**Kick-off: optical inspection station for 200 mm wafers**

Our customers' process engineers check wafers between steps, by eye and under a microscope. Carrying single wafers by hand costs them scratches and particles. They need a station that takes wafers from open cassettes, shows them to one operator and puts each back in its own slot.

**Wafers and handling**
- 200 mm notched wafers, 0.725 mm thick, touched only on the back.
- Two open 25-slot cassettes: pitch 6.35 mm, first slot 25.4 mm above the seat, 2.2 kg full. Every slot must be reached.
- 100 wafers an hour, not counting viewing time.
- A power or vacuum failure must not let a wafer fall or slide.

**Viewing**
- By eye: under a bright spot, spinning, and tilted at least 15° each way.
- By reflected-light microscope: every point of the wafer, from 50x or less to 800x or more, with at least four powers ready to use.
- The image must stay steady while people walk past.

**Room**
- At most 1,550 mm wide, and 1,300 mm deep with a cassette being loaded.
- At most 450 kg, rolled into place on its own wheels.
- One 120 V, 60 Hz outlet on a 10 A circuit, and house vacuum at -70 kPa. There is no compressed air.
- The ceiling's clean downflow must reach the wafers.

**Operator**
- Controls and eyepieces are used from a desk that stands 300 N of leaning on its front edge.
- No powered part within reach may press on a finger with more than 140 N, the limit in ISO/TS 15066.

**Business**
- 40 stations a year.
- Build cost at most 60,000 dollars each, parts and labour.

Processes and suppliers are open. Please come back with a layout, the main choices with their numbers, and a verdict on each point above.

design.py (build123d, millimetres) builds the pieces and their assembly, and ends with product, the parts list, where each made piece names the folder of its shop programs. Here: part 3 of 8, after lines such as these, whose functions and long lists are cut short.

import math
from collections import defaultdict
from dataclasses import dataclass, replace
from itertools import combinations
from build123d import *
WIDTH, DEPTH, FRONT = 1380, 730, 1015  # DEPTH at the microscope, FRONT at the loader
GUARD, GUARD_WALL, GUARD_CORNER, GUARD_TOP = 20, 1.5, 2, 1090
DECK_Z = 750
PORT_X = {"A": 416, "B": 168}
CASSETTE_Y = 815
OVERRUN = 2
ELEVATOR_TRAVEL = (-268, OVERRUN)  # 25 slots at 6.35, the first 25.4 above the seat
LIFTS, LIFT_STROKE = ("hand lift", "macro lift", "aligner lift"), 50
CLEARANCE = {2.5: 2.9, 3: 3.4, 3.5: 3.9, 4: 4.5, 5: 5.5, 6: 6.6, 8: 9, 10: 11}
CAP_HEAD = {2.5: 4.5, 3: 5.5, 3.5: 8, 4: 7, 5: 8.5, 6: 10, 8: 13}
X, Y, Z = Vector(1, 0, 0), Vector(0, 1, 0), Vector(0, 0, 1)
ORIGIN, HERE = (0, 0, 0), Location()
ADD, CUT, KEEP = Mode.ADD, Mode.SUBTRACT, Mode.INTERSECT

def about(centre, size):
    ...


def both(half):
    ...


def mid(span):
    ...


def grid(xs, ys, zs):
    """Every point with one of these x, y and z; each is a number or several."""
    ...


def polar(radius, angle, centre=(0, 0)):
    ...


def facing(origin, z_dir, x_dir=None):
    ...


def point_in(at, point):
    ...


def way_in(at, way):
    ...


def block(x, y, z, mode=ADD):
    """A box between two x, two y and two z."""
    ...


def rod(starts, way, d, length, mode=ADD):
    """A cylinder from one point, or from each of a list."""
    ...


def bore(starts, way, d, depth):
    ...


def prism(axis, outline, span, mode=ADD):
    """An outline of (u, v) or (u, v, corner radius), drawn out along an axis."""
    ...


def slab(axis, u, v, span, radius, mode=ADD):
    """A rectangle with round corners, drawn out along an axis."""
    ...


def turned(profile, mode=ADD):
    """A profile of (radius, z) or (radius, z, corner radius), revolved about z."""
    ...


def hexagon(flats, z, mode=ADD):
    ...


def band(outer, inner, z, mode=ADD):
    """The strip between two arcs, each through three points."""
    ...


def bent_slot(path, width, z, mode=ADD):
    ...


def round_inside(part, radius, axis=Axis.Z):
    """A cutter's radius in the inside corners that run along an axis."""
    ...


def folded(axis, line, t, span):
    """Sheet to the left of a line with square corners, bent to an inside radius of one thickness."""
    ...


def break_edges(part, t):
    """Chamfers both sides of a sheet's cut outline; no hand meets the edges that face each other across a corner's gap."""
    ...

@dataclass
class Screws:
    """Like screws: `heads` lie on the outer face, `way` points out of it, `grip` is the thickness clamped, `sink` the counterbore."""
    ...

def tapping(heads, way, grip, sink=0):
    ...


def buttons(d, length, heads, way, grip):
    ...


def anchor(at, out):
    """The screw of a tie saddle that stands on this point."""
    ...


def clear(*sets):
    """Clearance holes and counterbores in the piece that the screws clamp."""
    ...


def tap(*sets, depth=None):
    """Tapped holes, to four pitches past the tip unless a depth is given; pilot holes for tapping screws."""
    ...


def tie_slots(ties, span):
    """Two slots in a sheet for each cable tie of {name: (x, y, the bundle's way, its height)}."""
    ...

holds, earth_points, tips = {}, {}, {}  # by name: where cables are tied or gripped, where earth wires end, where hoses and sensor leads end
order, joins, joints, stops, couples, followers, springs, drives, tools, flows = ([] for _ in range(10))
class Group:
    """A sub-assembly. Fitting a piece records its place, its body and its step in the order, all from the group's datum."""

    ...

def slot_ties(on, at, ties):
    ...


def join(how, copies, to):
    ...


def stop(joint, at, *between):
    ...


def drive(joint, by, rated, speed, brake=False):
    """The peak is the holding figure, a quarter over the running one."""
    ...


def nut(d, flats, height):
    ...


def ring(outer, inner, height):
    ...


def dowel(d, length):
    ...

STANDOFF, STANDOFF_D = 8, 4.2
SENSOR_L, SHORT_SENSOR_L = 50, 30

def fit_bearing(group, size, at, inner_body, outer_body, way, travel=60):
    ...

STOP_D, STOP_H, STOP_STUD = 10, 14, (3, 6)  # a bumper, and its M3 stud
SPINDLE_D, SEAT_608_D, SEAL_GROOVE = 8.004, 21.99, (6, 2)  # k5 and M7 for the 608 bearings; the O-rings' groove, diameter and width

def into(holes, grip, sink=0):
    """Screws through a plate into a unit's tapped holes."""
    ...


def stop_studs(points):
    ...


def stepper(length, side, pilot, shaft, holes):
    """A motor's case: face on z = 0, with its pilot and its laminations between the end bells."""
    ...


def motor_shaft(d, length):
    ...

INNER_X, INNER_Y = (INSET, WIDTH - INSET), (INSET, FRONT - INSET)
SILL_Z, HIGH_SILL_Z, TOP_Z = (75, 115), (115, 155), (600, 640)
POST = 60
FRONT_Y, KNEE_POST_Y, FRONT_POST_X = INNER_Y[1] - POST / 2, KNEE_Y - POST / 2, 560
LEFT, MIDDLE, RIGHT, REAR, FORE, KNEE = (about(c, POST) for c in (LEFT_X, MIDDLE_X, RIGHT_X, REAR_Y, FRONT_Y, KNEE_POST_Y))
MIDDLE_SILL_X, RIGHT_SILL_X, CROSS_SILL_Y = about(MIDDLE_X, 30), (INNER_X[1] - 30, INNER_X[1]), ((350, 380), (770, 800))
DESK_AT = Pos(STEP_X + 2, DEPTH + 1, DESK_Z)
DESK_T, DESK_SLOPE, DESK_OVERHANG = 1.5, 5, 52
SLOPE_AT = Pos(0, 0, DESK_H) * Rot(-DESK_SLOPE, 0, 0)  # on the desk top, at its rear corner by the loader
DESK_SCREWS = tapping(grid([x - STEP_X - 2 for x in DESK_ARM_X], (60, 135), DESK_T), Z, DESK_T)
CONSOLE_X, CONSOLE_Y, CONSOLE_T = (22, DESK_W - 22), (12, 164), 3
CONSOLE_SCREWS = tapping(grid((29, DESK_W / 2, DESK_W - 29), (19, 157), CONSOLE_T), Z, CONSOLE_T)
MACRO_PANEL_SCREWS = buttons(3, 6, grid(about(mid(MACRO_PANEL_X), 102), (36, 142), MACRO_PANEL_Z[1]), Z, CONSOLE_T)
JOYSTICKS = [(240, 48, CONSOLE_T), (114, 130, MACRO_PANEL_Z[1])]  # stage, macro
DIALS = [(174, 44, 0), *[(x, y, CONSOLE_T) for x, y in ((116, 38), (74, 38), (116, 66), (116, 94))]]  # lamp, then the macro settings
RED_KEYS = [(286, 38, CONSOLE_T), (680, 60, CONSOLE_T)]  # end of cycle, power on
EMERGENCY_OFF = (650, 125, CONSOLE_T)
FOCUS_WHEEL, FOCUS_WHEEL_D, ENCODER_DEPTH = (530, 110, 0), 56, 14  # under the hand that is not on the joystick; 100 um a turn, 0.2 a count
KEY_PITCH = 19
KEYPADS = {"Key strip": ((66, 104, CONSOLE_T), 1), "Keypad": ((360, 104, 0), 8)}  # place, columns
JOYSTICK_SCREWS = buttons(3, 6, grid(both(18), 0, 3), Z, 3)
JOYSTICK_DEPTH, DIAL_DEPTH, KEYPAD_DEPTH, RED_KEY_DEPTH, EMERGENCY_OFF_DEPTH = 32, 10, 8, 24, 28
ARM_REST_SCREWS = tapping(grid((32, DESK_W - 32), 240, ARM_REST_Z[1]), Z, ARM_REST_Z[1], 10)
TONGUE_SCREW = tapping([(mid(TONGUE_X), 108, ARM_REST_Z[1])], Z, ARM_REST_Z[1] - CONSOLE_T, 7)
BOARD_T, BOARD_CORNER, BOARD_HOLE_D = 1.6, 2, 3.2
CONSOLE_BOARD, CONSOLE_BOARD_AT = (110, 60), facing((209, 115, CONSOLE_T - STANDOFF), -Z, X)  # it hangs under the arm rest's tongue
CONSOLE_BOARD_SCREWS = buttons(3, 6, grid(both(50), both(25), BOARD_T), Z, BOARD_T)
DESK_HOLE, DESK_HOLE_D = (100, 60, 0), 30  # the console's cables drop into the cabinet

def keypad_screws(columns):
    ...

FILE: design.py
def keypad(columns):
    with BuildPart() as part:
        block(both(columns * KEY_PITCH / 2 + 12), both(2 * KEY_PITCH + 3), (-KEYPAD_DEPTH, 0))
        with BuildSketch():
            with GridLocations(KEY_PITCH, KEY_PITCH, columns, 4):
                Rectangle(KEY_PITCH - 1, KEY_PITCH - 1)
        extrude(amount=12, taper=8)
        tap(keypad_screws(columns), depth=6)  # brass inserts
    return part.part


def make_key_strip():
    return keypad(KEYPADS["Key strip"][1])


def make_keypad():
    return keypad(KEYPADS["Keypad"][1])


def make_red_key():
    with BuildPart() as part:
        slab("z", both(10), both(10), (0, 9), 2)
        rod(ORIGIN, -Z, 16, RED_KEY_DEPTH)
    return part.part


def make_emergency_off_button():
    with BuildPart() as part:
        turned([(0, -EMERGENCY_OFF_DEPTH), (8, -EMERGENCY_OFF_DEPTH), (8, 0), (11, 0), (11, 10), (15, 10), (15, 20, 5), (0, 20)])
    return part.part


def make_switch_nut():
    return nut(16, 19, 3)


def bare_board(size, screws):
    with BuildPart() as part:
        slab("z", both(size[0] / 2), both(size[1] / 2), (0, BOARD_T), BOARD_CORNER)
        bore(screws.at_depth(0), -Z, BOARD_HOLE_D, BOARD_T)
    return part.part


def make_console_board():
    """Scans the keys, reads joysticks, dials and focus wheel, and reports to the computer by USB."""
    return bare_board(CONSOLE_BOARD, CONSOLE_BOARD_SCREWS)


def grommet(hole, wall, bore_d, barb):
    """Pushed into its hole barb first."""
    r, flange = hole / 2, hole / 2 + 2.5
    with BuildPart() as part:
        turned([(bore_d / 2, -2), (r - 0.5, -2), (r + barb, 0), (r, 0), (r, wall), (flange, wall), (flange, wall + 2), (bore_d / 2, wall + 2)])
    return part.part


def make_desk_grommet():
    return grommet(DESK_HOLE_D, DESK_T, 25, 0.6)


def fit_desk(g):
    desk = Group("desk", DESK_AT)
    join("weld", desk.put("Desk tray"), desk.put("Desk top", SLOPE_AT))
    join("weld", ["Desk tray-1", "Desk top-1"], desk.put("Desk cheek", HERE, X))
    desk.earth_stud("desk", "Desk tray-1", (330, 90, DESK_T), Z, -X)
    desk.earth_nut("desk")
    join("snap", desk.put("Desk grommet", Pos(*DESK_HOLE), Z, 10), "Desk tray-1")
    for name, x, y, along in (("tray left", 205, 45, X), ("tray right", 530, 80, X), ("tray console", 150, 100, -Y)):
        desk.tie_mount(name, "Desk tray-1", (x, y, DESK_T), Z, along, rise=8)
    g.mount(desk, Y, 350)
    g.fasten(DESK_SCREWS.moved(DESK_AT))
    c = Group("console", DESK_AT * SLOPE_AT)
    plate = c.put("Console plate")
    fit_board(c, "Console board", CONSOLE_BOARD_AT, CONSOLE_BOARD_SCREWS, plate)
    c.put("Macro panel")
    c.fasten(MACRO_PANEL_SCREWS)
    c.put("Joystick", [Pos(*p) for p in JOYSTICKS])
    c.fasten(*[JOYSTICK_SCREWS.moved(Pos(*p)) for p in JOYSTICKS])
    pots = [*c.put("Potentiometer", [Pos(*p) for p in DIALS], -Z), c.put("Focus encoder", Pos(*FOCUS_WHEEL), -Z)]
    c.put("Potentiometer nut", [Pos(x, y, z + CONSOLE_T) for x, y, z in (*DIALS, FOCUS_WHEEL)])
    for knob, pot in zip([c.put("Lamp knob", Pos(*DIALS[0])), *c.put("Dial knob", [Pos(*p) for p in DIALS[1:]]), c.put("Focus wheel", Pos(*FOCUS_WHEEL))], pots):
        join("press", knob, pot)
    for piece, (place, columns) in KEYPADS.items():
        c.put(piece, Pos(*place), -Z)
        c.fasten(keypad_screws(columns).moved(Pos(*place)))
    c.tie_mount("focus lead", "Keypad-1", (390, FOCUS_WHEEL[1], -KEYPAD_DEPTH), -Z, X, rise=7)
    c.put("Red key", [Pos(*p) for p in RED_KEYS])
    c.put("Emergency off button", Pos(*EMERGENCY_OFF))
    c.put("Switch nut", [facing((x, y, 0), -Z) for x, y, _ in (*RED_KEYS, EMERGENCY_OFF)], -Z)
    g.mount(c, way_in(SLOPE_AT, Z))
    g.fasten(CONSOLE_SCREWS.moved(c.datum), beyond=[Z * 60, Y * 400])
    g.put("Arm rest", c.datum, way_in(SLOPE_AT, Z))
    g.fasten(ARM_REST_SCREWS.moved(c.datum), TONGUE_SCREW.moved(c.datum))


# ---------------------------------------------------------------- Electrics and valves in the lower frame

DRIVER_BOARD, DRIVER_CHANNELS = (200, 140), 6
DRIVER_SCREWS = buttons(3, 6, grid((-94, 0, 94), both(64), BOARD_T), Z, BOARD_T)
DRIVER_PLUGS = {  # the nets of each pin: a stepper with its home sensor, outputs, bus in and onward, further sensors, logic port
    **{f"J{k}": [f"M{k}A+", f"M{k}A-", f"M{k}B+", f"M{k}B-", "+24VA", "GND", f"IN{k}"] for k in range(1, DRIVER_CHANNELS + 1)},
    "J7": ["+24VA", "OUT1"], "J8": ["+24VA", "OUT2"], "J9": ["VIN", "GND", "BUS_A", "BUS_B"], "J10": ["+24VA", "GND", "BUS_A", "BUS_B"],
    "J11": ["+24VA", "GND", "IN7"], "J12": ["+24VA", "GND", "IN8"], "J13": ["+24VA", "GND", *[f"AUX{k}" for k in range(1, 5)]]}
SWITCH_PLUGS = {"J1": DRIVER_PLUGS["J13"]}
BOARD_PLATE_AT = facing((LEFT[1], 220, 395), X, Y)
BOARD_PLATE_T = 2
BOARD_TIES = {"loader low": (140, -60), "loader high": (140, 85), "handler loom": (116, 135)}
LOADER_BOARDS_AT = [BOARD_PLATE_AT * Pos(0, y, STANDOFF) for y in both(75)]
STAGE_BOARD_AT = facing((1272, DEPTH - 3 - STANDOFF, 955), -Y, Z)

TRAY_AT = Pos(FRONT_POST_X + POST / 2 + 2, KNEE_POST_Y, SILL_Z[1])
TRAY_T = 3
COMPUTER, COMPUTER_AT = (172, 340, 220), TRAY_AT * Pos(94, 198, TRAY_T)
CONTROLLER, CONTROLLER_AT = (226, 180, 210), Pos(840, 310, 272)
LAMP_SUPPLY, LAMP_SUPPLY_AT = (92, 130, 130), Pos(1250, 265, 220)
SOURCE, SOURCE_AT = (112, 190, 175), Pos(680, 870, 390)
SOURCE_NOSE = (0, SOURCE[1] / 2, 120)
SOURCE_TIES = {"source shelf": (71, -40, Y, 7)}
MOUTHS = {"C13": (26, 18, 17), "D-sub 9": (19, 10, 6), "USB-A": (13, 6, 12), "Mini-Fit 2x2": (10, 10, 10), "pluggable 5.08 2": (11, 9, 8), "M8 3": (8, 8, 6), "M8 8": (8, 8, 7), "M12 4": (12, 12, 8)}

SOCKETS = {  # unit: {name: (plug, mouth, the way out)}
    "Computer": {name: (plug, (x, -COMPUTER[1] / 2, z), -Y) for name, plug, x, z in (("mains", "C13", -50, 40), ("serial", "D-sub 9", -40, 170), ("console", "USB-A", 0, 200))},
    "Motion controller": {**{f"bus {k}": ("Mini-Fit 2x2", (x, -CONTROLLER[1] / 2 - 4, 70), -Y) for k, x in enumerate((-40, -8, 24), 1)},
                          "serial": ("D-sub 9", (-70, CONTROLLER[1] / 2, 100), Y), "supply": ("pluggable 5.08 2", (-85, CONTROLLER[1] / 2, 30), Y),
                          "dimmer": ("M8 3", (CONTROLLER[0] / 2, -10, 60), X),
                          **{lift: ("M8 8", (CONTROLLER[0] / 2, 25 * k - 65, 180), X) for k, lift in enumerate(LIFTS)}},
    "Lamp supply": {"mains": ("C13", (-LAMP_SUPPLY[0] / 2, -30, 35), -X), "dimmer": ("M8 3", (-LAMP_SUPPLY[0] / 2, 35, 100), -X)},
    "Fibre light source": {"mains": ("C13", (-25, -SOURCE[1] / 2, 40), -Y)},
    "Valve manifold": {"bus": ("M12 4", (-100, -85, -15), -X)},
}


def floor_screws(x, y):
    return Screws(4, 8, grid(both(x), both(y), -TRAY_T), -Z, TRAY_T)


COMPUTER_SCREWS, CONTROLLER_SCREWS = floor_screws(50, 120), floor_screws(80, 55)
LAMP_SUPPLY_SCREWS, SOURCE_SCREWS = floor_screws(32, 50), floor_screws(40, 75)

VALVE_TAB_T = 4
VALVE_AT = facing((520, REAR[0] + VALVE_TAB_T, TOP_Z[0]), -Y, X)  # on the plate's rear face, under the top rail
VALVE_PLATE = (228, 205)
VALVE_PLATE_SCREWS = buttons(4, 8, grid((-80, 0, 80), -11, -2), -Z, 2)
MANIFOLD_SCREWS = buttons(4, 8, grid(-63, (-78, -108), 0) + grid((30, 62), -108, 0), Z, 2)
MANIFOLD_Y, VALVE_X = (-135, -62), range(-84, 43, 14)
VACUUM_PORTS, MANIFOLD_INLET = grid(VALVE_X, MANIFOLD_Y[0], -15), (-100, -120, -15)
RESERVOIR_Y, RESERVOIR_Z, RESERVOIR_BORE, RESERVOIR_THREAD = -187, -21.5, 18.5, (20, 1.5)  # its axis lies along the foot of the plate
RESERVOIR_SCREWS = buttons(4, 8, grid(both(VALVE_PLATE[0] / 2 - 6), about(RESERVOIR_Y, 14), 0), Z, 2)
RESERVOIR_ENDS = {piece: facing((side * VALVE_PLATE[0] / 2, RESERVOIR_Y, RESERVOIR_Z), X * side, Y) for piece, side in (("Check valve", 1), ("Reservoir union", -1))}
CHECK_VALVE_PORT, RESERVOIR_UNION_H = (22, 0, 12), 8
DUCT_W, DUCT_H, DUCTS = 25, 30, {"Short wire duct": (170, 400), "Long wire duct": (755, 1090)}
DUCT_AT = Pos(0, REAR[1] - DUCT_W / 2, TOP_Z[0])

SHUT_OFF_PLATE_AT = facing((INNER_X[1] - POST, 400, 417), -X, -Y)
SHUT_OFFS_AT = {"Shut off valve": Pos(-70, 0, TRAY_T), "Vacuum regulator": Pos(70, 0, TRAY_T)}
SHUT_OFF_PORTS = grid(0, both(29), 26)
SHUT_OFF_SCREWS = Screws(4, 8, grid(0, both(14), -TRAY_T), -Z, TRAY_T)

POWER_AT = facing((350, CROSS_SILL_Y[1][0], SILL_Z[0]), Y, -X)  # behind the lower front panel
POWER_PLATE, CHASSIS_T = (400, 300), 2
POWER_PLATE_SCREWS = tapping(grid(both(170), (11, 29), -CHASSIS_T), -Z, CHASSIS_T)
DIN_Y = 190
DIN_SCREWS = tapping(grid(both(170), DIN_Y, 1), Z, 1)
TERMINAL_GROUPS = ("inlet", "feed", "supply", "computer", "lamp", "stop")  # three ways each; all earths are bridged, and L and N from "feed" to "lamp"
DIN_UNITS = {  # place, size, and the rows of terminals as (top 1 or bottom -1, x, z, ways, pitch)
    "Terminal block": (-118, (96, 48, 42), {f"{name} {end}": (side, 15 * k - 37.5, 20, 3, 5) for k, name in enumerate(TERMINAL_GROUPS) for end, side in (("top", 1), ("bottom", -1))}),
    "Breaker": (-45, (36, 82, 70), {"line": (-1, 0, 25, 2, 18), "load": (1, 0, 25, 2, 18)}),
    "Control supply": (-8, (23, 82, 90), {"mains": (1, 0, 50, 2, 6), "out": (-1, 0, 50, 2, 6)}),
    "Contactor": (35, (45, 78, 82), {"line": (1, 0, 50, 2, 20), "load": (-1, 0, 50, 2, 20), "coil": (-1, 0, 22, 4, 10)}),  # coil: 13, 14, A1, A2
    "Power supply": (110, (82, 125, 114), {"mains": (-1, -14, 70, 3, 6), "out": (-1, 18, 70, 2, 6)}),
}
POWER_TIES = {"inlet tie": (-168, 285, -Y, 4.5), "monitor tie": (-143, 285, -Y, 3.5), "source tie": (-118, 285, Y, 3.5), "stop tie": (-88, 285, Y, 4.5),
              "upper loom": (-22, 270, X, 3), "terminal loom": (-62, 108, X, 5), "contactor loom": (8, 108, X, 4),
              "24 V tie": (20, 72, -X, 4), "supply tie": (-172, 80, -X, 7)}

SWITCH_AT = Pos(580, 800, DECK_Z)
SWITCH_BRACKET_H, SWITCH_BOARD = 280, (36, 140)
SWITCH_WALL_AT, SWITCH_TIES = facing(ORIGIN, -X, -Y), {"switch high": (50, SWITCH_BRACKET_H - 50, -Y, 3), "switch low": (0, 100, -Y, 3)}
SWITCH_DECK_SCREWS = Screws(4, 12, grid(-12, both(45), 2), Z, 2)
SWITCH_BOARD_AT = Pos(22, 0, SWITCH_BRACKET_H - 2 + STANDOFF)
SWITCH_BOARD_SCREWS = buttons(3, 6, grid(0, both(64), BOARD_T), Z, BOARD_T)
SERVICE_SWITCHES = grid(0, (-42, -14, 14, 42), BOARD_T)


def make_driver_board():
    """Six stepper channels with their sensor inputs, and two outputs for brakes, valves or lamps."""
    return bare_board(DRIVER_BOARD, DRIVER_SCREWS)


def make_switch_board():
    return bare_board(SWITCH_BOARD, SWITCH_BOARD_SCREWS)


def make_service_switch():
    with BuildPart() as part:
        block(both(8), both(6), (0, 10))
        turned([(0, 10), (3, 10), (3, 15), (1.3, 15), (1.7, 24, 1), (0, 24)])
    return part.part


def make_switch_bracket():
    with BuildPart() as part:
        folded("y", [(-24, 0), (2, 0), (2, SWITCH_BRACKET_H - 2), (40, SWITCH_BRACKET_H - 2)], CHASSIS_T, both(72))
        with Locations(SWITCH_WALL_AT):
            tie_slots(SWITCH_TIES, (-CHASSIS_T, 0))
        bore(SWITCH_BOARD_SCREWS.moved(SWITCH_BOARD_AT).at_depth(0), -Z, STANDOFF_D, 12)
        clear(SWITCH_DECK_SCREWS)
    return part.part


def make_board_plate():
    with BuildPart() as part:
        folded("y", [(165, -16), (165, BOARD_PLATE_T), (-150, BOARD_PLATE_T)], BOARD_PLATE_T, both(160))
        for at in LOADER_BOARDS_AT:
            bore(DRIVER_SCREWS.moved(at).seen_from(BOARD_PLATE_AT).at_depth(0), -Z, STANDOFF_D, 12)
    return part.part


def make_floor_tray():
    with BuildPart() as part:
        slab("z", (0, 184), (0, 371), (0, TRAY_T), 3)
        clear(COMPUTER_SCREWS.moved(COMPUTER_AT).seen_from(TRAY_AT))
        break_edges(part, TRAY_T)
    return part.part


def make_controller_shelf():
    """Hangs from the middle cross rail, above the operator's feet"""
    rail, _, top = Vector(MIDDLE[1], 0, TOP_Z[1]) - CONTROLLER_AT.position
    with BuildPart() as part:
        folded("y", [(CONTROLLER[0] / 2, 0), (rail + TRAY_T, 0), (rail + TRAY_T, top - 5)], TRAY_T, both(CONTROLLER[1] / 2))
        clear(CONTROLLER_SCREWS)
        break_edges(part, TRAY_T)
    return part.part


def make_source_shelf():
    with BuildPart() as part:
        folded("y", [(88, 0), (-90, 0), (-90, -36)], TRAY_T, (-105, 122))
        tie_slots(SOURCE_TIES, (-TRAY_T, 0))
        clear(SOURCE_SCREWS)
    return part.part


def make_supply_shelf():
    with BuildPart() as part:
        folded("y", [(80, -98), (80, 0), (-55, 0)], TRAY_T, (-155, 75))
        clear(LAMP_SUPPLY_SCREWS)
    return part.part


def socket_place(mouth, out):
    return facing(mouth, out, Z.cross(out))


def sockets(unit):
    for plug, mouth, out in SOCKETS[unit].values():
        w, h, depth = MOUTHS[plug]
        with Locations(socket_place(mouth, out)):
            block(both(w / 2), both(h / 2), (-depth, 0), CUT)
            block(both(w / 4), both(h / 6), (-depth, 0))  # its contacts


def case(size, screws, fan):
    """A bought unit's box, standing on z = 0, with the grille of its fan at `fan` (x, z) on the back."""
    slab("y", both(size[0] / 2), (0, size[2]), both(size[1] / 2), 3)
    with Locations(*grid(fan[0], -size[1] / 2, [fan[1] + 8 * k for k in range(-3, 4)])):
        Box(52, 4, 4, mode=CUT)
    tap(screws, depth=7)


def case_screws(points):
    """The cross-recessed heads on the back of a bought unit."""
    with Locations(*[facing(p, -Y) * Pos(0, 0, 1) for p in points]):
        Cone(3.5, 2.4, 2)
        for size in ((3.4, 0.8), (0.8, 3.4)):
            Box(*size, 2, mode=CUT)


def make_computer():
    front = COMPUTER[1] / 2
    with BuildPart() as part:
        case(COMPUTER, COMPUTER_SCREWS, (30, 70))
        block((-20, 80), (front - 2, front), (68, 98), CUT)  # disk drive
        block((-15, 75), (front - 12, front), (84, 88), CUT)
        block((-64, -44), (front, front + 4), (168, 192))  # switch
        sockets("Computer")
    return part.part


def make_motion_controller():
    """It also shares the 24 V out to the driver boards."""
    back = -CONTROLLER[1] / 2
    with BuildPart() as part:
        case(CONTROLLER, CONTROLLER_SCREWS, (-75, 160))
        for plug, (x, y, z), _ in SOCKETS["Motion controller"].values():
            if y < back:
                slab("y", about(x, 20), about(z, 22), (y, back), 3)
        rod(grid(60, back, (48, 74)), -Y, 16, 6)  # fuse holders
        case_screws([(11, back, 202), (-42, back, 150), *grid(both(104), back, 13)])
        sockets("Motion controller")
    return part.part


def make_lamp_supply():
    with BuildPart() as part:
        case(LAMP_SUPPLY, LAMP_SUPPLY_SCREWS, (0, 70))
        block(both(30), both(8), (LAMP_SUPPLY[2], LAMP_SUPPLY[2] + 12))  # terminals
        sockets("Lamp supply")
    return part.part


def make_fibre_light_source():
    with BuildPart() as part:
        case(SOURCE, SOURCE_SCREWS, (0, 120))
        rod(SOURCE_NOSE, Y, 30, 10)
        rod(Vector(*SOURCE_NOSE) + Y * 10, Y, 40, 14)
        rod(Vector(*SOURCE_NOSE) + Y * 17, -X, 4, 26)
        rod(Vector(*SOURCE_NOSE) + Vector(-26, 17, 0), -X, 12, 8)  # thumb screw
        rod((-6, SOURCE[1] / 2, 48), Y, 26, 14)  # dimmer
        bore(Vector(*SOURCE_NOSE) + Y * 24, -Y, 5, 24)
        sockets("Fibre light source")
    return part.part


def make_valve_plate_tab():
    with BuildPart() as part:
        block(both(VALVE_PLATE[0] / 2), (-22, 0), (0, VALVE_TAB_T))
        tap(VALVE_PLATE_SCREWS)
    return part.part


def make_valve_plate():
    with BuildPart() as part:
        slab("z", both(VALVE_PLATE[0] / 2), (-VALVE_PLATE[1] - 2, -2), (-CHASSIS_T, 0), 3)
        clear(VALVE_PLATE_SCREWS, MANIFOLD_SCREWS, RESERVOIR_SCREWS)
    return part.part


def make_vacuum_reservoir():
    """Behind the check valve it keeps the wafers gripped while the axes stop, should the supply fail"""
    with BuildPart() as part:
        block(both(VALVE_PLATE[0] / 2), about(RESERVOIR_Y, 28), (-37, -CHASSIS_T))
        for at in RESERVOIR_ENDS.values():
            bore(at.position, way_in(at, -Z), RESERVOIR_BORE, VALVE_PLATE[0] / 2)
            bore(at.position, way_in(at, -Z), RESERVOIR_THREAD[0], 12)
        tap(RESERVOIR_SCREWS)
    return part.part


def reservoir_stud():
    rod(ORIGIN, -Z, RESERVOIR_THREAD[0], 9)
    hexagon(24, (0, 5))


def make_check_valve():
    with BuildPart() as part:
        reservoir_stud()
        rod(ORIGIN, Z, 18, 20)
        rod(CHECK_VALVE_PORT, -X, 12, CHECK_VALVE_PORT[0])
        bore(CHECK_VALVE_PORT, -X, 6, CHECK_VALVE_PORT[0])
        bore((0, 0, -9), Z, 8, 25)
    return part.part


def make_reservoir_union():
    with BuildPart() as part:
        reservoir_stud()
        rod(ORIGIN, Z, 12, RESERVOIR_UNION_H)
        bore(Z * RESERVOIR_UNION_H, -Z, 6, 20)
    return part.part


def make_valve_manifold():
    """A valve and a vacuum switch for each of the ten holders. The valves latch, so that a wafer stays gripped without power; an empty holder's is shut"""
    with BuildPart() as part:
        block(both(100), MANIFOLD_Y, (-28, -CHASSIS_T))
        for x in VALVE_X:
            block(about(x, 11), (-130, -58), (-62, -28))
        bore(VACUUM_PORTS, Y, 4, 12)  # push-in ports
        bore(MANIFOLD_INLET, X, 6, 14)
        sockets("Valve manifold")
        tap(MANIFOLD_SCREWS, depth=8)
    return part.part


def make_shut_off_plate():
    with BuildPart() as part:
        slab("z", both(100), (-28, 218), (0, TRAY_T), 4)
        clear(*[SHUT_OFF_SCREWS.moved(at) for at in SHUT_OFFS_AT.values()])
    return part.part


def ported_body():
    slab("z", both(14), both(19), (0, 52), 3)
    rod(SHUT_OFF_PORTS[0], Y, 13, math.dist(*SHUT_OFF_PORTS))
    bore(SHUT_OFF_PORTS[0], Y, 6, math.dist(*SHUT_OFF_PORTS))
    tap(SHUT_OFF_SCREWS, depth=8)


def make_shut_off_valve():
    with BuildPart() as part:
        ported_body()
        rod((0, 0, 52), Z, 10, 16)
        slab("z", both(6), (-32, 16), (68, 78), 5)
    return part.part


def make_vacuum_regulator():
    with BuildPart() as part:
        ported_body()
        turned([(0, 52), (10, 52), (10, 60), (14, 60), (13, 82, 3), (0, 82)])
        rod((14, 0, 26), X, 10, 8)
        rod((22, 0, 26), X, 40, 16)  # gauge
        bore((38, 0, 26), -X, 35, 2)
    return part.part


def wire_duct(x):
    with BuildPart() as part:
        block(x, both(DUCT_W / 2), (-DUCT_H, 0))
        block(x, both(DUCT_W / 2 - 1.5), (1.5 - DUCT_H, -1.5), CUT)
        with Locations(*grid(range(x[0] + 8, x[1] - 4, 12), 0, -DUCT_H / 2)):
            Box(3, DUCT_W, 20, mode=CUT)
    return part.part


def make_short_wire_duct():
    return wire_duct(DUCTS["Short wire duct"])


def make_long_wire_duct():
    return wire_duct(DUCTS["Long wire duct"])


def make_power_plate():
    w = POWER_PLATE[0] / 2
    with BuildPart() as part:
        folded("y", [(w, -20), (w, 0), (-w, 0), (-w, -20)], CHASSIS_T, (0, POWER_PLATE[1]))
        tie_slots(POWER_TIES, (-CHASSIS_T, 0))
        clear(POWER_PLATE_SCREWS)
        tap(DIN_SCREWS)
        break_edges(part, CHASSIS_T)
    return part.part


def make_din_rail():
    """Top-hat rail, EN 60715, 35 x 7.5."""
    with BuildPart() as part:
        prism("x", [(DIN_Y + y, z) for y, z in ((-13.5, 0), (13.5, 0), (13.5, 6.5), (17.5, 6.5), (17.5, 7.5), (12.5, 7.5), (12.5, 1), (-12.5, 1),
                                                (-12.5, 7.5), (-17.5, 7.5), (-17.5, 6.5), (-13.5, 6.5))], both(180))
        clear(DIN_SCREWS)
    return part.part


def din_unit(piece, lever=False):
    _, (w, h, d), terminals = DIN_UNITS[piece]
    with BuildPart() as part:
        block(both(w / 2), both(h / 2), (3, 0.75 * d))
        block(both(w / 2), both(0.3 * h), (3, d))
        block(both(w / 2), both(17.5), (6.5, 7.5), CUT)
        block(both(w / 2), both(15), (3, 6.5), CUT)
        for side, x, z, ways, pitch in terminals.values():
            row = [x + pitch * (k - (ways - 1) / 2) for k in range(ways)]
            with Locations(*grid(row, side * h / 2, z), *grid(row, side * (h / 2 - 5), 0.75 * d)):
                Box(3.5, 3.5, 3.5, mode=CUT)  # wire entries and screw wells
        if lever:
            block(both(w / 2 - 3), (0, 7), (d, d + 9))
    return part.part


def make_breaker():
    return din_unit("Breaker", lever=True)


def make_control_supply():
    return din_unit("Control supply")


def make_contactor():
    return din_unit("Contactor")


def make_power_supply():
    return din_unit("Power supply")


def make_terminal_block():
    return din_unit("Terminal block")


def fit_board(g, piece, at, screws, plate):
    """Standoffs are clinched into the plate from behind."""
    s = screws.moved(at)
    join("press", g.put("Standoff", [facing(p, s.way) for p in s.at_depth(BOARD_T + STANDOFF)], -s.way, 12), plate)
    board = g.put(piece, at, s.way)
    g.fasten(s, beyond=[s.way * 30])
    return board


def fit_electrics(g):
    for name, at in BOARD_TIES.items():
        g.tie_mount(name, "Board plate-1", point_in(BOARD_PLATE_AT, (*at, BOARD_PLATE_T)), X, Z, rise=12)
    for at in LOADER_BOARDS_AT:
        fit_board(g, "Driver board", at, DRIVER_SCREWS, "Board plate-1")
    fit_board(g, "Driver board", STAGE_BOARD_AT, DRIVER_SCREWS, "Desk wall-1")
    power = Group("power plate", POWER_AT)
    power.put("Power plate")
    rail = power.put("DIN rail")
    power.fasten(DIN_SCREWS)
    for piece, (x, *_) in DIN_UNITS.items():
        join("clamp", power.put(piece, Pos(x, DIN_Y, 0), X, 400), rail)  # each has a sprung rail clip, and also comes off to the front
    g.mount(power, [Y * -200, Z * 60, X * -600])
    g.fasten(POWER_PLATE_SCREWS.moved(POWER_AT))
    g.earth_nut("frame")
    slot_ties("Power plate-1", POWER_AT, POWER_TIES)
    slot_ties("Source shelf-1", SOURCE_AT, SOURCE_TIES)
    for piece, at, screws, way in (("Fibre light source", SOURCE_AT, SOURCE_SCREWS, X), ("Computer", COMPUTER_AT, COMPUTER_SCREWS, Y),
                                   ("Motion controller", CONTROLLER_AT, CONTROLLER_SCREWS, [X * 150, Y * -450]), ("Lamp supply", LAMP_SUPPLY_AT, LAMP_SUPPLY_SCREWS, X)):
        g.put(piece, at, way, 400)
        g.fasten(screws.moved(at))
    valves = Group("valve plate", VALVE_AT)
    valves.put("Valve plate")
    valves.put("Valve manifold", HERE, -Z)
    valves.put("Vacuum reservoir", HERE, -Z)
    valves.fasten(MANIFOLD_SCREWS, RESERVOIR_SCREWS)
    for piece, at in RESERVOIR_ENDS.items():
        valves.put(piece, at, way_in(at, Z), 15)
    g.mount(valves, [Z * -30, Y * -120])
    g.fasten(VALVE_PLATE_SCREWS.moved(VALVE_AT), beyond=[Y * 100, Z * 600])
    for piece, at in SHUT_OFFS_AT.items():
        g.put(piece, SHUT_OFF_PLATE_AT * at, [X * -90, Y * -600])
        g.fasten(SHUT_OFF_SCREWS.moved(SHUT_OFF_PLATE_AT * at))
    join("glue", [g.put(piece, DUCT_AT, -Z, 30) for piece in DUCTS], "Rear top rail-1")


def fit_service_switches(g):
    s = Group("service switches", SWITCH_AT)
    board = fit_board(s, "Switch board", SWITCH_BOARD_AT, SWITCH_BOARD_SCREWS, s.put("Switch bracket"))
    join("solder", s.put("Service switch", [SWITCH_BOARD_AT * Pos(*p) for p in SERVICE_SWITCHES]), board)
    g.mount(s, Z, 400)
    g.fasten(SWITCH_DECK_SCREWS.moved(SWITCH_AT))
    slot_ties("Switch bracket-1", SWITCH_AT * SWITCH_WALL_AT, SWITCH_TIES)


# ---------------------------------------------------------------- Cassette elevators; the datum is under the cassette's wafers

ELEVATOR_AT = {port: Pos(x, CASSETTE_Y, DECK_Z) for port, x in PORT_X.items()}
ELEVATOR_T = 12  # the plate, and all that lies under the lift table
ELEVATOR_DECK_SCREWS = Screws(6, 20, grid(both(82), (-38, 95), ELEVATOR_T), Z, ELEVATOR_T)
LIFT_Y, LIFT_MOTOR_Y, ROD_X, ROD_D = 65, -2, 45, 16
RODS = grid(both(ROD_X), LIFT_Y, 0)
BUSHING_D, BUSHING_Z = 28, (-52, 18)
BUSHING_SCREWS = Screws(4, 16, grid(both(13.5), both(13.5), BUSHING_Z[1]), Z, 6)
YOKE_Z = (BUSHING_Z[0] - OVERRUN - 12, BUSHING_Z[0] - OVERRUN)
TABLE_Z = (313, 323)
ROD_SOCKET = 4  # bored in the table at the spacing of the bushings
ROD_L = TABLE_Z[0] + ROD_SOCKET - YOKE_Z[1]
SLEEVE_L, SLEEVE_PRESS = TABLE_Z[0] + ELEVATOR_TRAVEL[0] - BUSHING_Z[1], 0.1
YOKE_SCREWS = Screws(6, 25, grid(both(ROD_X), LIFT_Y, YOKE_Z[0]), -Z, 12)
TABLE_SCREWS = Screws(6, 18, grid(both(ROD_X), LIFT_Y, TABLE_Z[1]), Z, 10 - ROD_SOCKET)
THRUST_SCREWS = Screws(4, 25, grid(both(13), about(LIFT_Y, 26), -16), -Z, 16)
BALL_NUT_SCREWS = Screws(4, 16, grid(both(16), 0, -8), -Z, 8)
BALL_NUT_AT = Pos(0, LIFT_Y, YOKE_Z[0])
LIFT_MOTOR, LIFT_BRAKE_L, LIFT_MOTOR_PILOT = (96, 57), 40, 38.1  # length with the brake, side
LIFT_MOTOR_HOLES = Screws(4, 6, grid(both(23.57), both(23.57), 0), Z, 0)  # NEMA 23
LIFT_MOTOR_SCREWS = into(LIFT_MOTOR_HOLES, ELEVATOR_T, 6).moved(Pos(0, LIFT_MOTOR_Y, 0))
LIFT_HOME_AT = facing((48, LIFT_Y - 19.5, mid(YOKE_Z)), Y, X)  # it finds the yoke at the top of its travel, so that homing never runs down
HOME_POST_Y = (22, 32)
HOME_POST_SCREWS = Screws(4, 20, grid(about(LIFT_HOME_AT.position.X, 10), mid(HOME_POST_Y), ELEVATOR_T), Z, ELEVATOR_T)
CASSETTE_SENSOR_AT = Pos(-46, 0, 36)  # it looks up through table and tilter at the cassette's bar
SIGHT_D, SIGHT_SLOT = 20, (17, 7)  # in the table; in the tilter, between centres and across
PULLEY_D, BELT_Z, BELT_T = (18.3, 37.4), (14.5, 23.5), 1.3
BELT_TAKE_UP = (-1, 4)  # the motor slides out to tension the belt, and in to let it over the flanges
# A sensor in the table finds the tilter's plate only within 0.4 of its bumpers, 0.14 degrees. Neither lift runs unless both tilters are shut.
TILTER_SENSOR_AT = Pos(42, -14, TABLE_Z[1] + STOP_H - 1.7)
TILTER_LOOP_Y, TILTER_HOLE, TILTER_HOLE_D = 116, (124, 70), 16  # its lead hangs in a loop in front of the rods, and goes through the deck
TILTER_HOLES = [(x + TILTER_HOLE[0], CASSETTE_Y + TILTER_HOLE[1]) for x in PORT_X.values()]
TABLE_ANCHOR, TILTER_DECK_ANCHOR = anchor((60, TILTER_LOOP_Y, TABLE_Z[0]), -Z), anchor((90, TILTER_LOOP_Y, 0), Z)
LIFT_SCREW_Z = (YOKE_Z[0] + ELEVATOR_TRAVEL[0] - 16, 36)


def make_elevator_plate():
    with BuildPart() as part:
        slab("z", both(92), (-48, 105), (0, ELEVATOR_T), 6)
        bore(RODS, Z, BUSHING_D, ELEVATOR_T)
        bore((0, LIFT_Y, 0), Z, 18, ELEVATOR_T)
        bent_slot([(0, LIFT_MOTOR_Y + shift) for shift in BELT_TAKE_UP], LIFT_MOTOR_PILOT + 0.1, (0, ELEVATOR_T), CUT)
        for x, y, top in LIFT_MOTOR_SCREWS.heads:
            for width, depth in ((CLEARANCE[4], ELEVATOR_T), (CAP_HEAD[4] + 1, LIFT_MOTOR_SCREWS.sink)):
                bent_slot([(x, y + shift) for shift in BELT_TAKE_UP], width, (top - depth, top), CUT)
        bore(CASSETTE_SENSOR_AT.position, -Z, 12, SENSOR_L)  # M12 x 1
        clear(ELEVATOR_DECK_SCREWS, HOME_POST_SCREWS)
        tap(THRUST_SCREWS, *[BUSHING_SCREWS.moved(Pos(*p)) for p in RODS], depth=ELEVATOR_T)
    return part.part


def make_home_post():
    x, _, z = LIFT_HOME_AT.position
    with BuildPart() as part:
        block(about(x, 20), HOME_POST_Y, (z - 10, 0))
        bore(LIFT_HOME_AT.position, -Y, 8, SENSOR_L)  # M8 x 1
        tap(HOME_POST_SCREWS)
    return part.part


def make_ball_bushing():
    with BuildPart() as part:
        slab("z", both(18.5), both(18.5), (ELEVATOR_T, BUSHING_Z[1]), 4)
        rod((0, 0, BUSHING_Z[0]), Z, BUSHING_D - 0.02, 70)
        bore((0, 0, BUSHING_Z[0]), Z, ROD_D + 0.04, 70)
        clear(BUSHING_SCREWS)
    return part.part


def make_guide_rod():
    with BuildPart() as part:
        rod(ORIGIN, Z, ROD_D, ROD_L)
        chamfer(part.edges().filter_by(GeomType.CIRCLE), 1)
        bore(ORIGIN, Z, 6, 18)  # M6
        bore((0, 0, ROD_L), -Z, 6, 18)
    return part.part


def make_stop_sleeve():
    return ring(24, ROD_D - SLEEVE_PRESS, SLEEVE_L)


def make_thrust_housing():
    """Two bearings stand on its lip and carry the lift."""
    with BuildPart() as part:
        slab("z", both(18), about(LIFT_Y, 36), (-16, 0), 3)
        bore((0, LIFT_Y, 0), -Z, SEAT_608_D, 14)
        bore((0, LIFT_Y, 0), -Z, 18, 16)
        clear(THRUST_SCREWS)
    return part.part


def make_elevator_screw():
    foot, top = LIFT_SCREW_Z
    with BuildPart() as part:
        turned([(0, foot), (5, foot), (6, foot + 1), (6, -14), (4, -14), (4, top - 0.5), (3.5, top), (0, top)])
        block((3.5, 4), both(4), (ELEVATOR_T, top), CUT)  # the pulley drives it by this flat
    return part.part


def make_elevator_nut():
    with BuildPart() as part:
        rod(ORIGIN, -Z, 42, 8)
        block(both(21), both(15), (-8, 0), KEEP)
        rod(ORIGIN, Z, 21.96, 27)
        bore((0, 0, -8), Z, 12.1, 35)
        clear(BALL_NUT_SCREWS)
    return part.part


def make_elevator_yoke():
    with BuildPart() as part:
        slab("z", both(58), about(LIFT_Y, 36), YOKE_Z, 6)
        bore((0, LIFT_Y, YOKE_Z[0]), Z, 22, 12)
        clear(YOKE_SCREWS)
        tap(BALL_NUT_SCREWS.moved(BALL_NUT_AT), depth=12)
    return part.part


def make_elevator_motor():
    return stepper(*LIFT_MOTOR, LIFT_MOTOR_PILOT, 8, LIFT_MOTOR_HOLES)


def make_elevator_motor_shaft():
    return motor_shaft(8, 25)


def pulley(d, hub=0):
    low, high = BELT_Z[0] - 0.5, BELT_Z[1] + 0.5
    with BuildPart() as part:
        turned([(4, low - 1 - hub), (d / 2 + 2, low - 1 - hub), (d / 2 + 2, low), (d / 2, low), (d / 2, high), (d / 2 + 2, high), (d / 2 + 2, high + 1), (4, high + 1)])
    return part.part


def make_motor_pulley():
    """Its slip hub lifts and holds 150 N and drives down with 65; as the lift weighs 50 to 75 N, a finger meets 140 N at most."""
    with BuildPart() as part:
        add(pulley(PULLEY_D[0], 8))
        rod(Z * (BELT_Z[1] + 1.5), Z, 20, 10)
    return part.part


def make_screw_pulley():
    with BuildPart() as part:
        add(pulley(PULLEY_D[1]))
        block((3.52, 5), both(3), (BELT_Z[0] - 1.5, BELT_Z[1] + 1.5))
    return part.part


def make_pulley_spacer():
    return ring(12, 8.1, BELT_Z[0] - 1.5)


def make_elevator_belt():
    with BuildPart() as part:
        for grown, mode in ((BELT_T, ADD), (0, CUT)):
            small, large = (d / 2 + grown for d in PULLEY_D)
            lean = math.degrees(math.asin((large - small) / (LIFT_Y - LIFT_MOTOR_Y)))
            motor = [polar(small, a, (0, LIFT_MOTOR_Y)) for a in (180 + lean, 270, -lean)]
            screw = [polar(large, a, (0, LIFT_Y)) for a in (180 + lean, 90, -lean)]
            band(motor, screw, BELT_Z, mode)
    return part.part


def make_lift_table():
    with BuildPart() as part:
        prism("z", [(-70, -25, 6), (70, -25, 6), (70, 110, 8), (CHEEK_X[1], 110, 4), (CHEEK_X[1], PIVOT_Y + 16, 2), (-CHEEK_X[1], PIVOT_Y + 16, 2),
                    (-CHEEK_X[1], 110, 4), (-70, 110, 8)], TABLE_Z)
        clear(TABLE_SCREWS, *[CHEEK_SCREWS.moved(at) for at in CHEEKS_AT])
        bore(CASSETTE_SENSOR_AT.position, Z, SIGHT_D, TABLE_Z[1])
        bore([(x, y, TABLE_Z[0]) for x, y, _ in RODS], Z, ROD_D + 0.02, ROD_SOCKET)
        bore(TILTER_SENSOR_AT.position, -Z, 8, SHORT_SENSOR_L)  # M8 x 1
        tap(stop_studs(TILTER_BUMPERS), TABLE_ANCHOR, depth=10)
    return part.part


def build_elevator(port):
    lift, screw_body, motor_body = f"elevator {port}", f"elevator {port} screw", f"elevator {port} motor"
    screw_at, motor_at = Pos(0, LIFT_Y, 0), Pos(0, LIFT_MOTOR_Y, 0)
    g = Group(lift, ELEVATOR_AT[port])
    g.put("Elevator plate")
    bushings = g.put("Ball bushing", [Pos(*p) for p in RODS], Z, 80)
    g.fasten(*[BUSHING_SCREWS.moved(Pos(*p)) for p in RODS])
    thrust = Group(f"{lift} thrust bearing", g.datum)
    housing = thrust.put("Thrust housing")
    bearings = [fit_bearing(thrust, 608, Pos(0, LIFT_Y, z), screw_body, "frame", Z) for z in (-14, -7)]
    g.mount(thrust, -Z)
    g.fasten(THRUST_SCREWS)
    screw = g.put("Elevator screw", screw_at, -Z, body=screw_body)
    join("press", [outer for _, outer in bearings], housing)
    g.put("Pulley spacer", screw_at, body=screw_body)
    large = g.put("Screw pulley", screw_at, body=screw_body)
    g.put("Lock nut M8", screw_at * Pos(0, 0, BELT_Z[1] + 1.5), body=screw_body)  # it clamps pulley, spacer and inner rings to the shoulder
    kit = Group(motor_body, g.datum * motor_at)
    motor = kit.unit([("Elevator motor", HERE), ("Elevator motor shaft", HERE, motor_body)])
    small = kit.put("Motor pulley", body=motor_body)
    g.mount(kit, -Z)
    g.fasten(LIFT_MOTOR_SCREWS)
    belt = g.put("Elevator belt", in_place="wound")  # an endless belt, laid over the pulleys with the motor slid in
    join("clamp", small, motor[1])
    g.put("Home post", HERE, -Z)
    g.fasten(HOME_POST_SCREWS)
    g.sensor("Elevator home sensor", 8, LIFT_HOME_AT, LIFT_HOME_AT.position.Y - HOME_POST_Y[1])
    g.sensor("Cassette sensor", 12, CASSETTE_SENSOR_AT, CASSETTE_SENSOR_AT.position.Z - ELEVATOR_T)

    table = Group(f"{lift} table", g.datum, lift)
    plate = table.put("Lift table")
    sensor = table.sensor("Tilter sensor", 8, TILTER_SENSOR_AT, TILTER_SENSOR_AT.position.Z - TABLE_Z[1])
    tips[f"tilter {port}"] = sensor, table.datum * TILTER_SENSOR_AT * facing(Z * -SHORT_SENSOR_L, -Z)
    table.tie_mount(f"table {port}", plate, (58, 32, TABLE_Z[0]), -Z, Y, rise=7)
    table.tie_saddle(f"table loop {port}", TABLE_ANCHOR, -X, rise=7)
    rods = table.put("Guide rod", [Pos(x, y, YOKE_Z[1]) for x, y, _ in RODS], -Z)
    table.fasten(TABLE_SCREWS)
    sleeves = table.put("Stop sleeve", [Pos(x, y, TABLE_Z[0] - SLEEVE_L) for x, y, _ in RODS], -Z, 400)
    for sleeve, guide_rod in zip(sleeves, rods):
        join("press", sleeve, guide_rod)
    g.joint(lift, "slide", "frame", (0, LIFT_Y, 0), Z, ELEVATOR_TRAVEL)
    fit_tilter(table, port)
    g.mount(table, Z, 100)
    g.body = lift
    yoke = g.put("Elevator yoke", HERE, -Z, 320)
    g.fasten(YOKE_SCREWS)
    ball_nut = g.put("Elevator nut", BALL_NUT_AT, -Z, 330)
    g.fasten(BALL_NUT_SCREWS.moved(BALL_NUT_AT))

    g.joint(screw_body, "hinge", "frame", screw_at.position, Z)
    g.joint(motor_body, "hinge", "frame", motor_at.position, Z)
    stop(lift, ELEVATOR_TRAVEL[0], sleeves[0], bushings[0])
    stop(lift, ELEVATOR_TRAVEL[1], yoke, bushings[0])
    couples.append({"follows": screw_body, "drive": lift, "ratio": -360 / 4, "between": [screw, ball_nut], "unit": True})
    couples.append({"follows": motor_body, "drive": screw_body, "between": [small, large], "belt": belt})
    drive(lift, motor, 150, 40, brake=True)  # the slip hub passes 0.055 of the motor's 0.22 N m at 1200 rpm; 2:1, lead 4
    return g


# ---------------------------------------------------------------- Cassette tilters, on the lift tables

SEAT_PLATE_Z = (TABLE_Z[1] + STOP_H, TABLE_Z[1] + STOP_H + 8)
SEAT_HALF, SEAT_REAR_Y = 106, -38
H_BAR, BUTTON_D, BUTTON_H = (160, 8), 12, 4  # the cassette's bar, between its side walls; a button stands in each corner of the H
BUTTON_SCREWS = buttons(3, 10, grid(both((H_BAR[0] - BUTTON_D) / 2 - 0.2), both((H_BAR[1] + BUTTON_D) / 2 + 0.2), SEAT_PLATE_Z[1] + BUTTON_H), Z, BUTTON_H)
PIVOT_Y, PIVOT_Z = 150, 351
CHEEK_X = (115, 123)
CHEEKS_AT = [Pos(0, PIVOT_Y, PIVOT_Z) * Rot(0, 0, turn) * Pos(CHEEK_X[0], 0, 0) for turn in (0, 180)]
CHEEK_SCREWS = Screws(4, 20, grid(4, both(10), TABLE_Z[0] - PIVOT_Z), -Z, 10)
TILTER_BUMPERS = grid(both(62), -16, TABLE_Z[1])
TILTER_POST_X, TILTER_POST_Y, TILTER_POST_D = 74, 125, 25
POST_FOOT_H, TILTER_POST_L = 26, 175
HANDLE_H, POST_SPIGOT_D = 28, 22
PIVOT_D, SPRING_PIN_D = 6, 3
# The tilter is past centre at both ends, so its weight seats it on the bumpers or the saddles. Two viscous damper hinges slow it and hold nothing
HINGE_D, KNURL = 16, 0.06
POST_FEET_AT = [Pos(x, TILTER_POST_Y, SEAT_PLATE_Z[1]) for x in both(TILTER_POST_X)]
POST_BOLT = Screws(6, 50, [(0, 0, -8)], -Z, 8 + POST_FOOT_H)
POST_FOOT_SCREW = Screws(4, 16, [(0, 18, -8)], -Z, 8, 4)
FOOT_PLUG = buttons(4, 8, [(19, 32, POST_FOOT_H - 5)], Y, 0)  # screws close the spare holes in feet and plate
FOOT_PLUGS = replace(FOOT_PLUG, heads=[point_in(at, (side * x, y, z)) for at, side in zip(POST_FEET_AT, both(1)) for x, y, z in FOOT_PLUG.heads])
PLATE_EDGE_PLUGS = buttons(3, 6, [(head.X, head.Y, mid(SEAT_PLATE_Z)) for head in FOOT_PLUGS.heads], Y, 0)

PLATE_PLUGS = Screws(4, 6, grid(both(45), 40, SEAT_PLATE_Z[1]) + grid(both(32), 128, SEAT_PLATE_Z[1]), Z, 0, 0.2, "Set screw")
HANDLE_AT = Pos(0, TILTER_POST_Y, SEAT_PLATE_Z[1] + POST_FOOT_H + TILTER_POST_L)  # on the posts' tops
HANDLE_HALF, KNOB_Z = 89, -14
HANDLE_SCREWS = buttons(4, 12, grid(both(TILTER_POST_X), 17, about(KNOB_Z, 13)), Y, 6.5)
KNOB_SCREW = Screws(6, 18, [(0, 0, 6)], Z, 6)
LOCATOR_Y = 72
LOCATOR_SCREWS = buttons(4, 12, grid(both(16), LOCATOR_Y, SEAT_PLATE_Z[1] + 5), Z, 5)
SPRING_X, SPRING_D, SPRING_WIRE, SPRING_COILS, SPRING_FREE = 111, 6, 0.8, 98, 90  # each pulls with 19 N, and the pair takes two thirds of the tilter's weight
SPRING_PIN_UP, SPRING_POST_Y, SPRING_POST_UP = 21, -15, 13
SPRING_ENDS = (SPRING_POST_Y + 2, SEAT_PLATE_Z[1] + SPRING_POST_UP), (PIVOT_Y - 1.5, PIVOT_Z + SPRING_PIN_UP)
POST_REST_Z = DECK_Z + PIVOT_Z + PIVOT_Y - TILTER_POST_Y - GUARD_TOP  # the axis of a post that lies swung out, above the rail
POST_SADDLES_AT = [Pos(x + dx, FRONT, GUARD_TOP) for x in PORT_X.values() for dx in both(TILTER_POST_X)]
POST_SADDLE_X, SADDLE_WALL = (-13, 19), 4
POST_SADDLE_SCREW = tapping([(0, -GUARD - SADDLE_WALL, -GUARD / 2)], -Y, SADDLE_WALL)


def make_tilter_cheek():
    with BuildPart() as part:
        prism("x", [(-16, TABLE_Z[1] - PIVOT_Z), (16, TABLE_Z[1] - PIVOT_Z), (16, 29, 4), (-16, 29, 4)], (0, 8))
        rod(ORIGIN, -X, HINGE_D + 8, CHEEK_X[0] - SEAT_HALF - 0.2)
        bore((8, 0, 0), -X, HINGE_D, 20)
        bore((8, 0, SPRING_PIN_UP), -X, SPRING_PIN_D - PIN_PRESS, 8)
        tap(CHEEK_SCREWS)
    return part.part


def make_hinge_barrel():
    return ring(HINGE_D + KNURL, PIVOT_D + 2 * KNURL, CHEEK_X[1] - SEAT_HALF - 0.2)


def make_hinge_shaft():
    return dowel(PIVOT_D + KNURL, 30)


def make_spring_pin():
    return dowel(SPRING_PIN_D, 16)


def make_cassette_plate():
    """Takes a 200 mm open cassette on its H-bar end; the bar drops into the groove."""
    ear, front = SPRING_X + 6, PIVOT_Y + 7
    half = [(40, SEAT_REAR_Y + 12, 4), (46, SEAT_REAR_Y, 4), (ear, SEAT_REAR_Y, 4), (ear, -5, 4), (SEAT_HALF, 5, 4), (SEAT_HALF, front, 2)]
    with BuildPart() as part:
        prism("z", half + [(-x, y, r) for x, y, r in half[::-1]], SEAT_PLATE_Z)
        slab("z", both(H_BAR[0] / 2), both(H_BAR[1] / 2), (SEAT_PLATE_Z[1] - 2, SEAT_PLATE_Z[1]), 3, CUT)
        bore(grid(both(SPRING_X), SPRING_POST_Y, SEAT_PLATE_Z[0]), Z, 4, 8)  # M4
        bent_slot([(x, 0) for x in about(CASSETTE_SENSOR_AT.position.X, SIGHT_SLOT[0])], SIGHT_SLOT[1], SEAT_PLATE_Z, CUT)
        clear(*[s.moved(at) for s in (POST_BOLT, POST_FOOT_SCREW) for at in POST_FEET_AT])
        tap(LOCATOR_SCREWS, BUTTON_SCREWS, PLATE_PLUGS, depth=8)
        tap(PLATE_EDGE_PLUGS)
    return part.part


def make_cassette_locator():
    z = (SEAT_PLATE_Z[1], SEAT_PLATE_Z[1] + 5)
    with BuildPart() as part:
        block(both(28), about(LOCATOR_Y, 10), z)
        for x in both(30):
            slab("z", about(x, 6), about(LOCATOR_Y, 26), z, 2)
        round_inside(part, 4.5)
        clear(LOCATOR_SCREWS)
    return part.part


def make_cassette_button():
    """Its cone leads the cassette in; its wide hole lets it be set to the cassette."""
    with BuildPart() as part:
        turned([(2, 0), (BUTTON_D / 2, 0), (BUTTON_D / 2, BUTTON_H - 2), (BUTTON_D / 2 - 2, BUTTON_H), (2, BUTTON_H)])
    return part.part


def make_spring_post():
    with BuildPart() as part:
        turned([(0, -7), (2, -7), (2, 0), (4, 0), (4, 8), (2, 9), (2, 17), (4.5, 17), (4.5, 23, 3), (0, 23)])
    return part.part


def make_tilter_spring():
    return ring(SPRING_D, SPRING_D - 2 * SPRING_WIRE, math.dist(*SPRING_ENDS))


def post_foot():
    half = SEAT_HALF - TILTER_POST_X
    slab("z", both(half), (-15, 32), (0, POST_FOOT_H), 2)
    bore((half, PIVOT_Y - TILTER_POST_Y, PIVOT_Z - SEAT_PLATE_Z[1]), -X, PIVOT_D, 15)
    clear(POST_BOLT)
    tap(POST_FOOT_SCREW, FOOT_PLUG)


def make_post_foot():
    with BuildPart() as part:
        post_foot()
    return part.part


def make_left_post_foot():
    with BuildPart() as part:
        post_foot()
        mirror(about=Plane.YZ, mode=Mode.REPLACE)
    return part.part


def make_tilter_post():
    """Its spigot goes into the handle bar."""
    r, spigot, shoulder, top = TILTER_POST_D / 2, (POST_SPIGOT_D - 0.06) / 2, TILTER_POST_L - HANDLE_H, TILTER_POST_L - 0.5
    with BuildPart() as part:
        turned([(0, 0), (r - 0.5, 0), (r, 0.5), (r, shoulder), (spigot, shoulder), (spigot, top - 1), (spigot - 1, top), (0, top)])
        bore(ORIGIN, Z, 6, 21)  # M6
        bore((-r, 0, TILTER_POST_L + KNOB_Z), X, 6, 2 * r)  # M6
        bore(grid(0, r, about(TILTER_POST_L + KNOB_Z, 13)), -Y, 4, 12)  # M4
    return part.part


def make_handle_bar():
    half = [(58, 8, 5.5), (58, -15, 10), (HANDLE_HALF, -15, 6), (HANDLE_HALF, 17, 3)]
    with BuildPart() as part:
        prism("z", half + [(-x, y, r) for x, y, r in half[::-1]], (-HANDLE_H, 0))
        rod(grid(both(TILTER_POST_X), 0, 0), Z, 28, 4)
        bore(grid(both(TILTER_POST_X), 0, 0), -Z, POST_SPIGOT_D, HANDLE_H)
        for side in both(1):
            bore((side * HANDLE_HALF, 0, KNOB_Z), X * -side, CLEARANCE[6], 6)
        clear(HANDLE_SCREWS)
    return part.part


def tilter_knob(d, t):
    with BuildPart() as part:
        turned([(0, 0), (8, 0), (8, 3), (d / 2, 3, 4), (d / 2, 3 + t, 5), (0, 3 + t)])
        clear(KNOB_SCREW)
        bore((0, 0, 6), Z, 11, t)
    return part.part


def make_outer_knob():
    return tilter_knob(42, 24)


def make_inner_knob():
    return tilter_knob(46, 13)


def post_saddle():
    """Straddles the guard rail and takes a post of the swung-out tilter; the lips of a pair stand outside the posts."""
    seat, lip, rear = POST_REST_Z - TILTER_POST_D / 2, TILTER_POST_D / 2 + 0.3, -GUARD - SADDLE_WALL
    left, right = POST_SADDLE_X
    block(POST_SADDLE_X, (rear, SADDLE_WALL), (rear, SADDLE_WALL))
    prism("y", [(left, 0), (right, 0), (right, POST_REST_Z + 6), (lip, POST_REST_Z + 6, 3), (lip, seat, 10), (left, seat)], (rear, rear + 12))
    block(POST_SADDLE_X, (-GUARD, 0), (rear, 0), CUT)
    clear(POST_SADDLE_SCREW)


def make_right_post_saddle():
    with BuildPart() as part:
        post_saddle()
    return part.part


def make_left_post_saddle():
    with BuildPart() as part:
        post_saddle()
        mirror(about=Plane.YZ, mode=Mode.REPLACE)
    return part.part
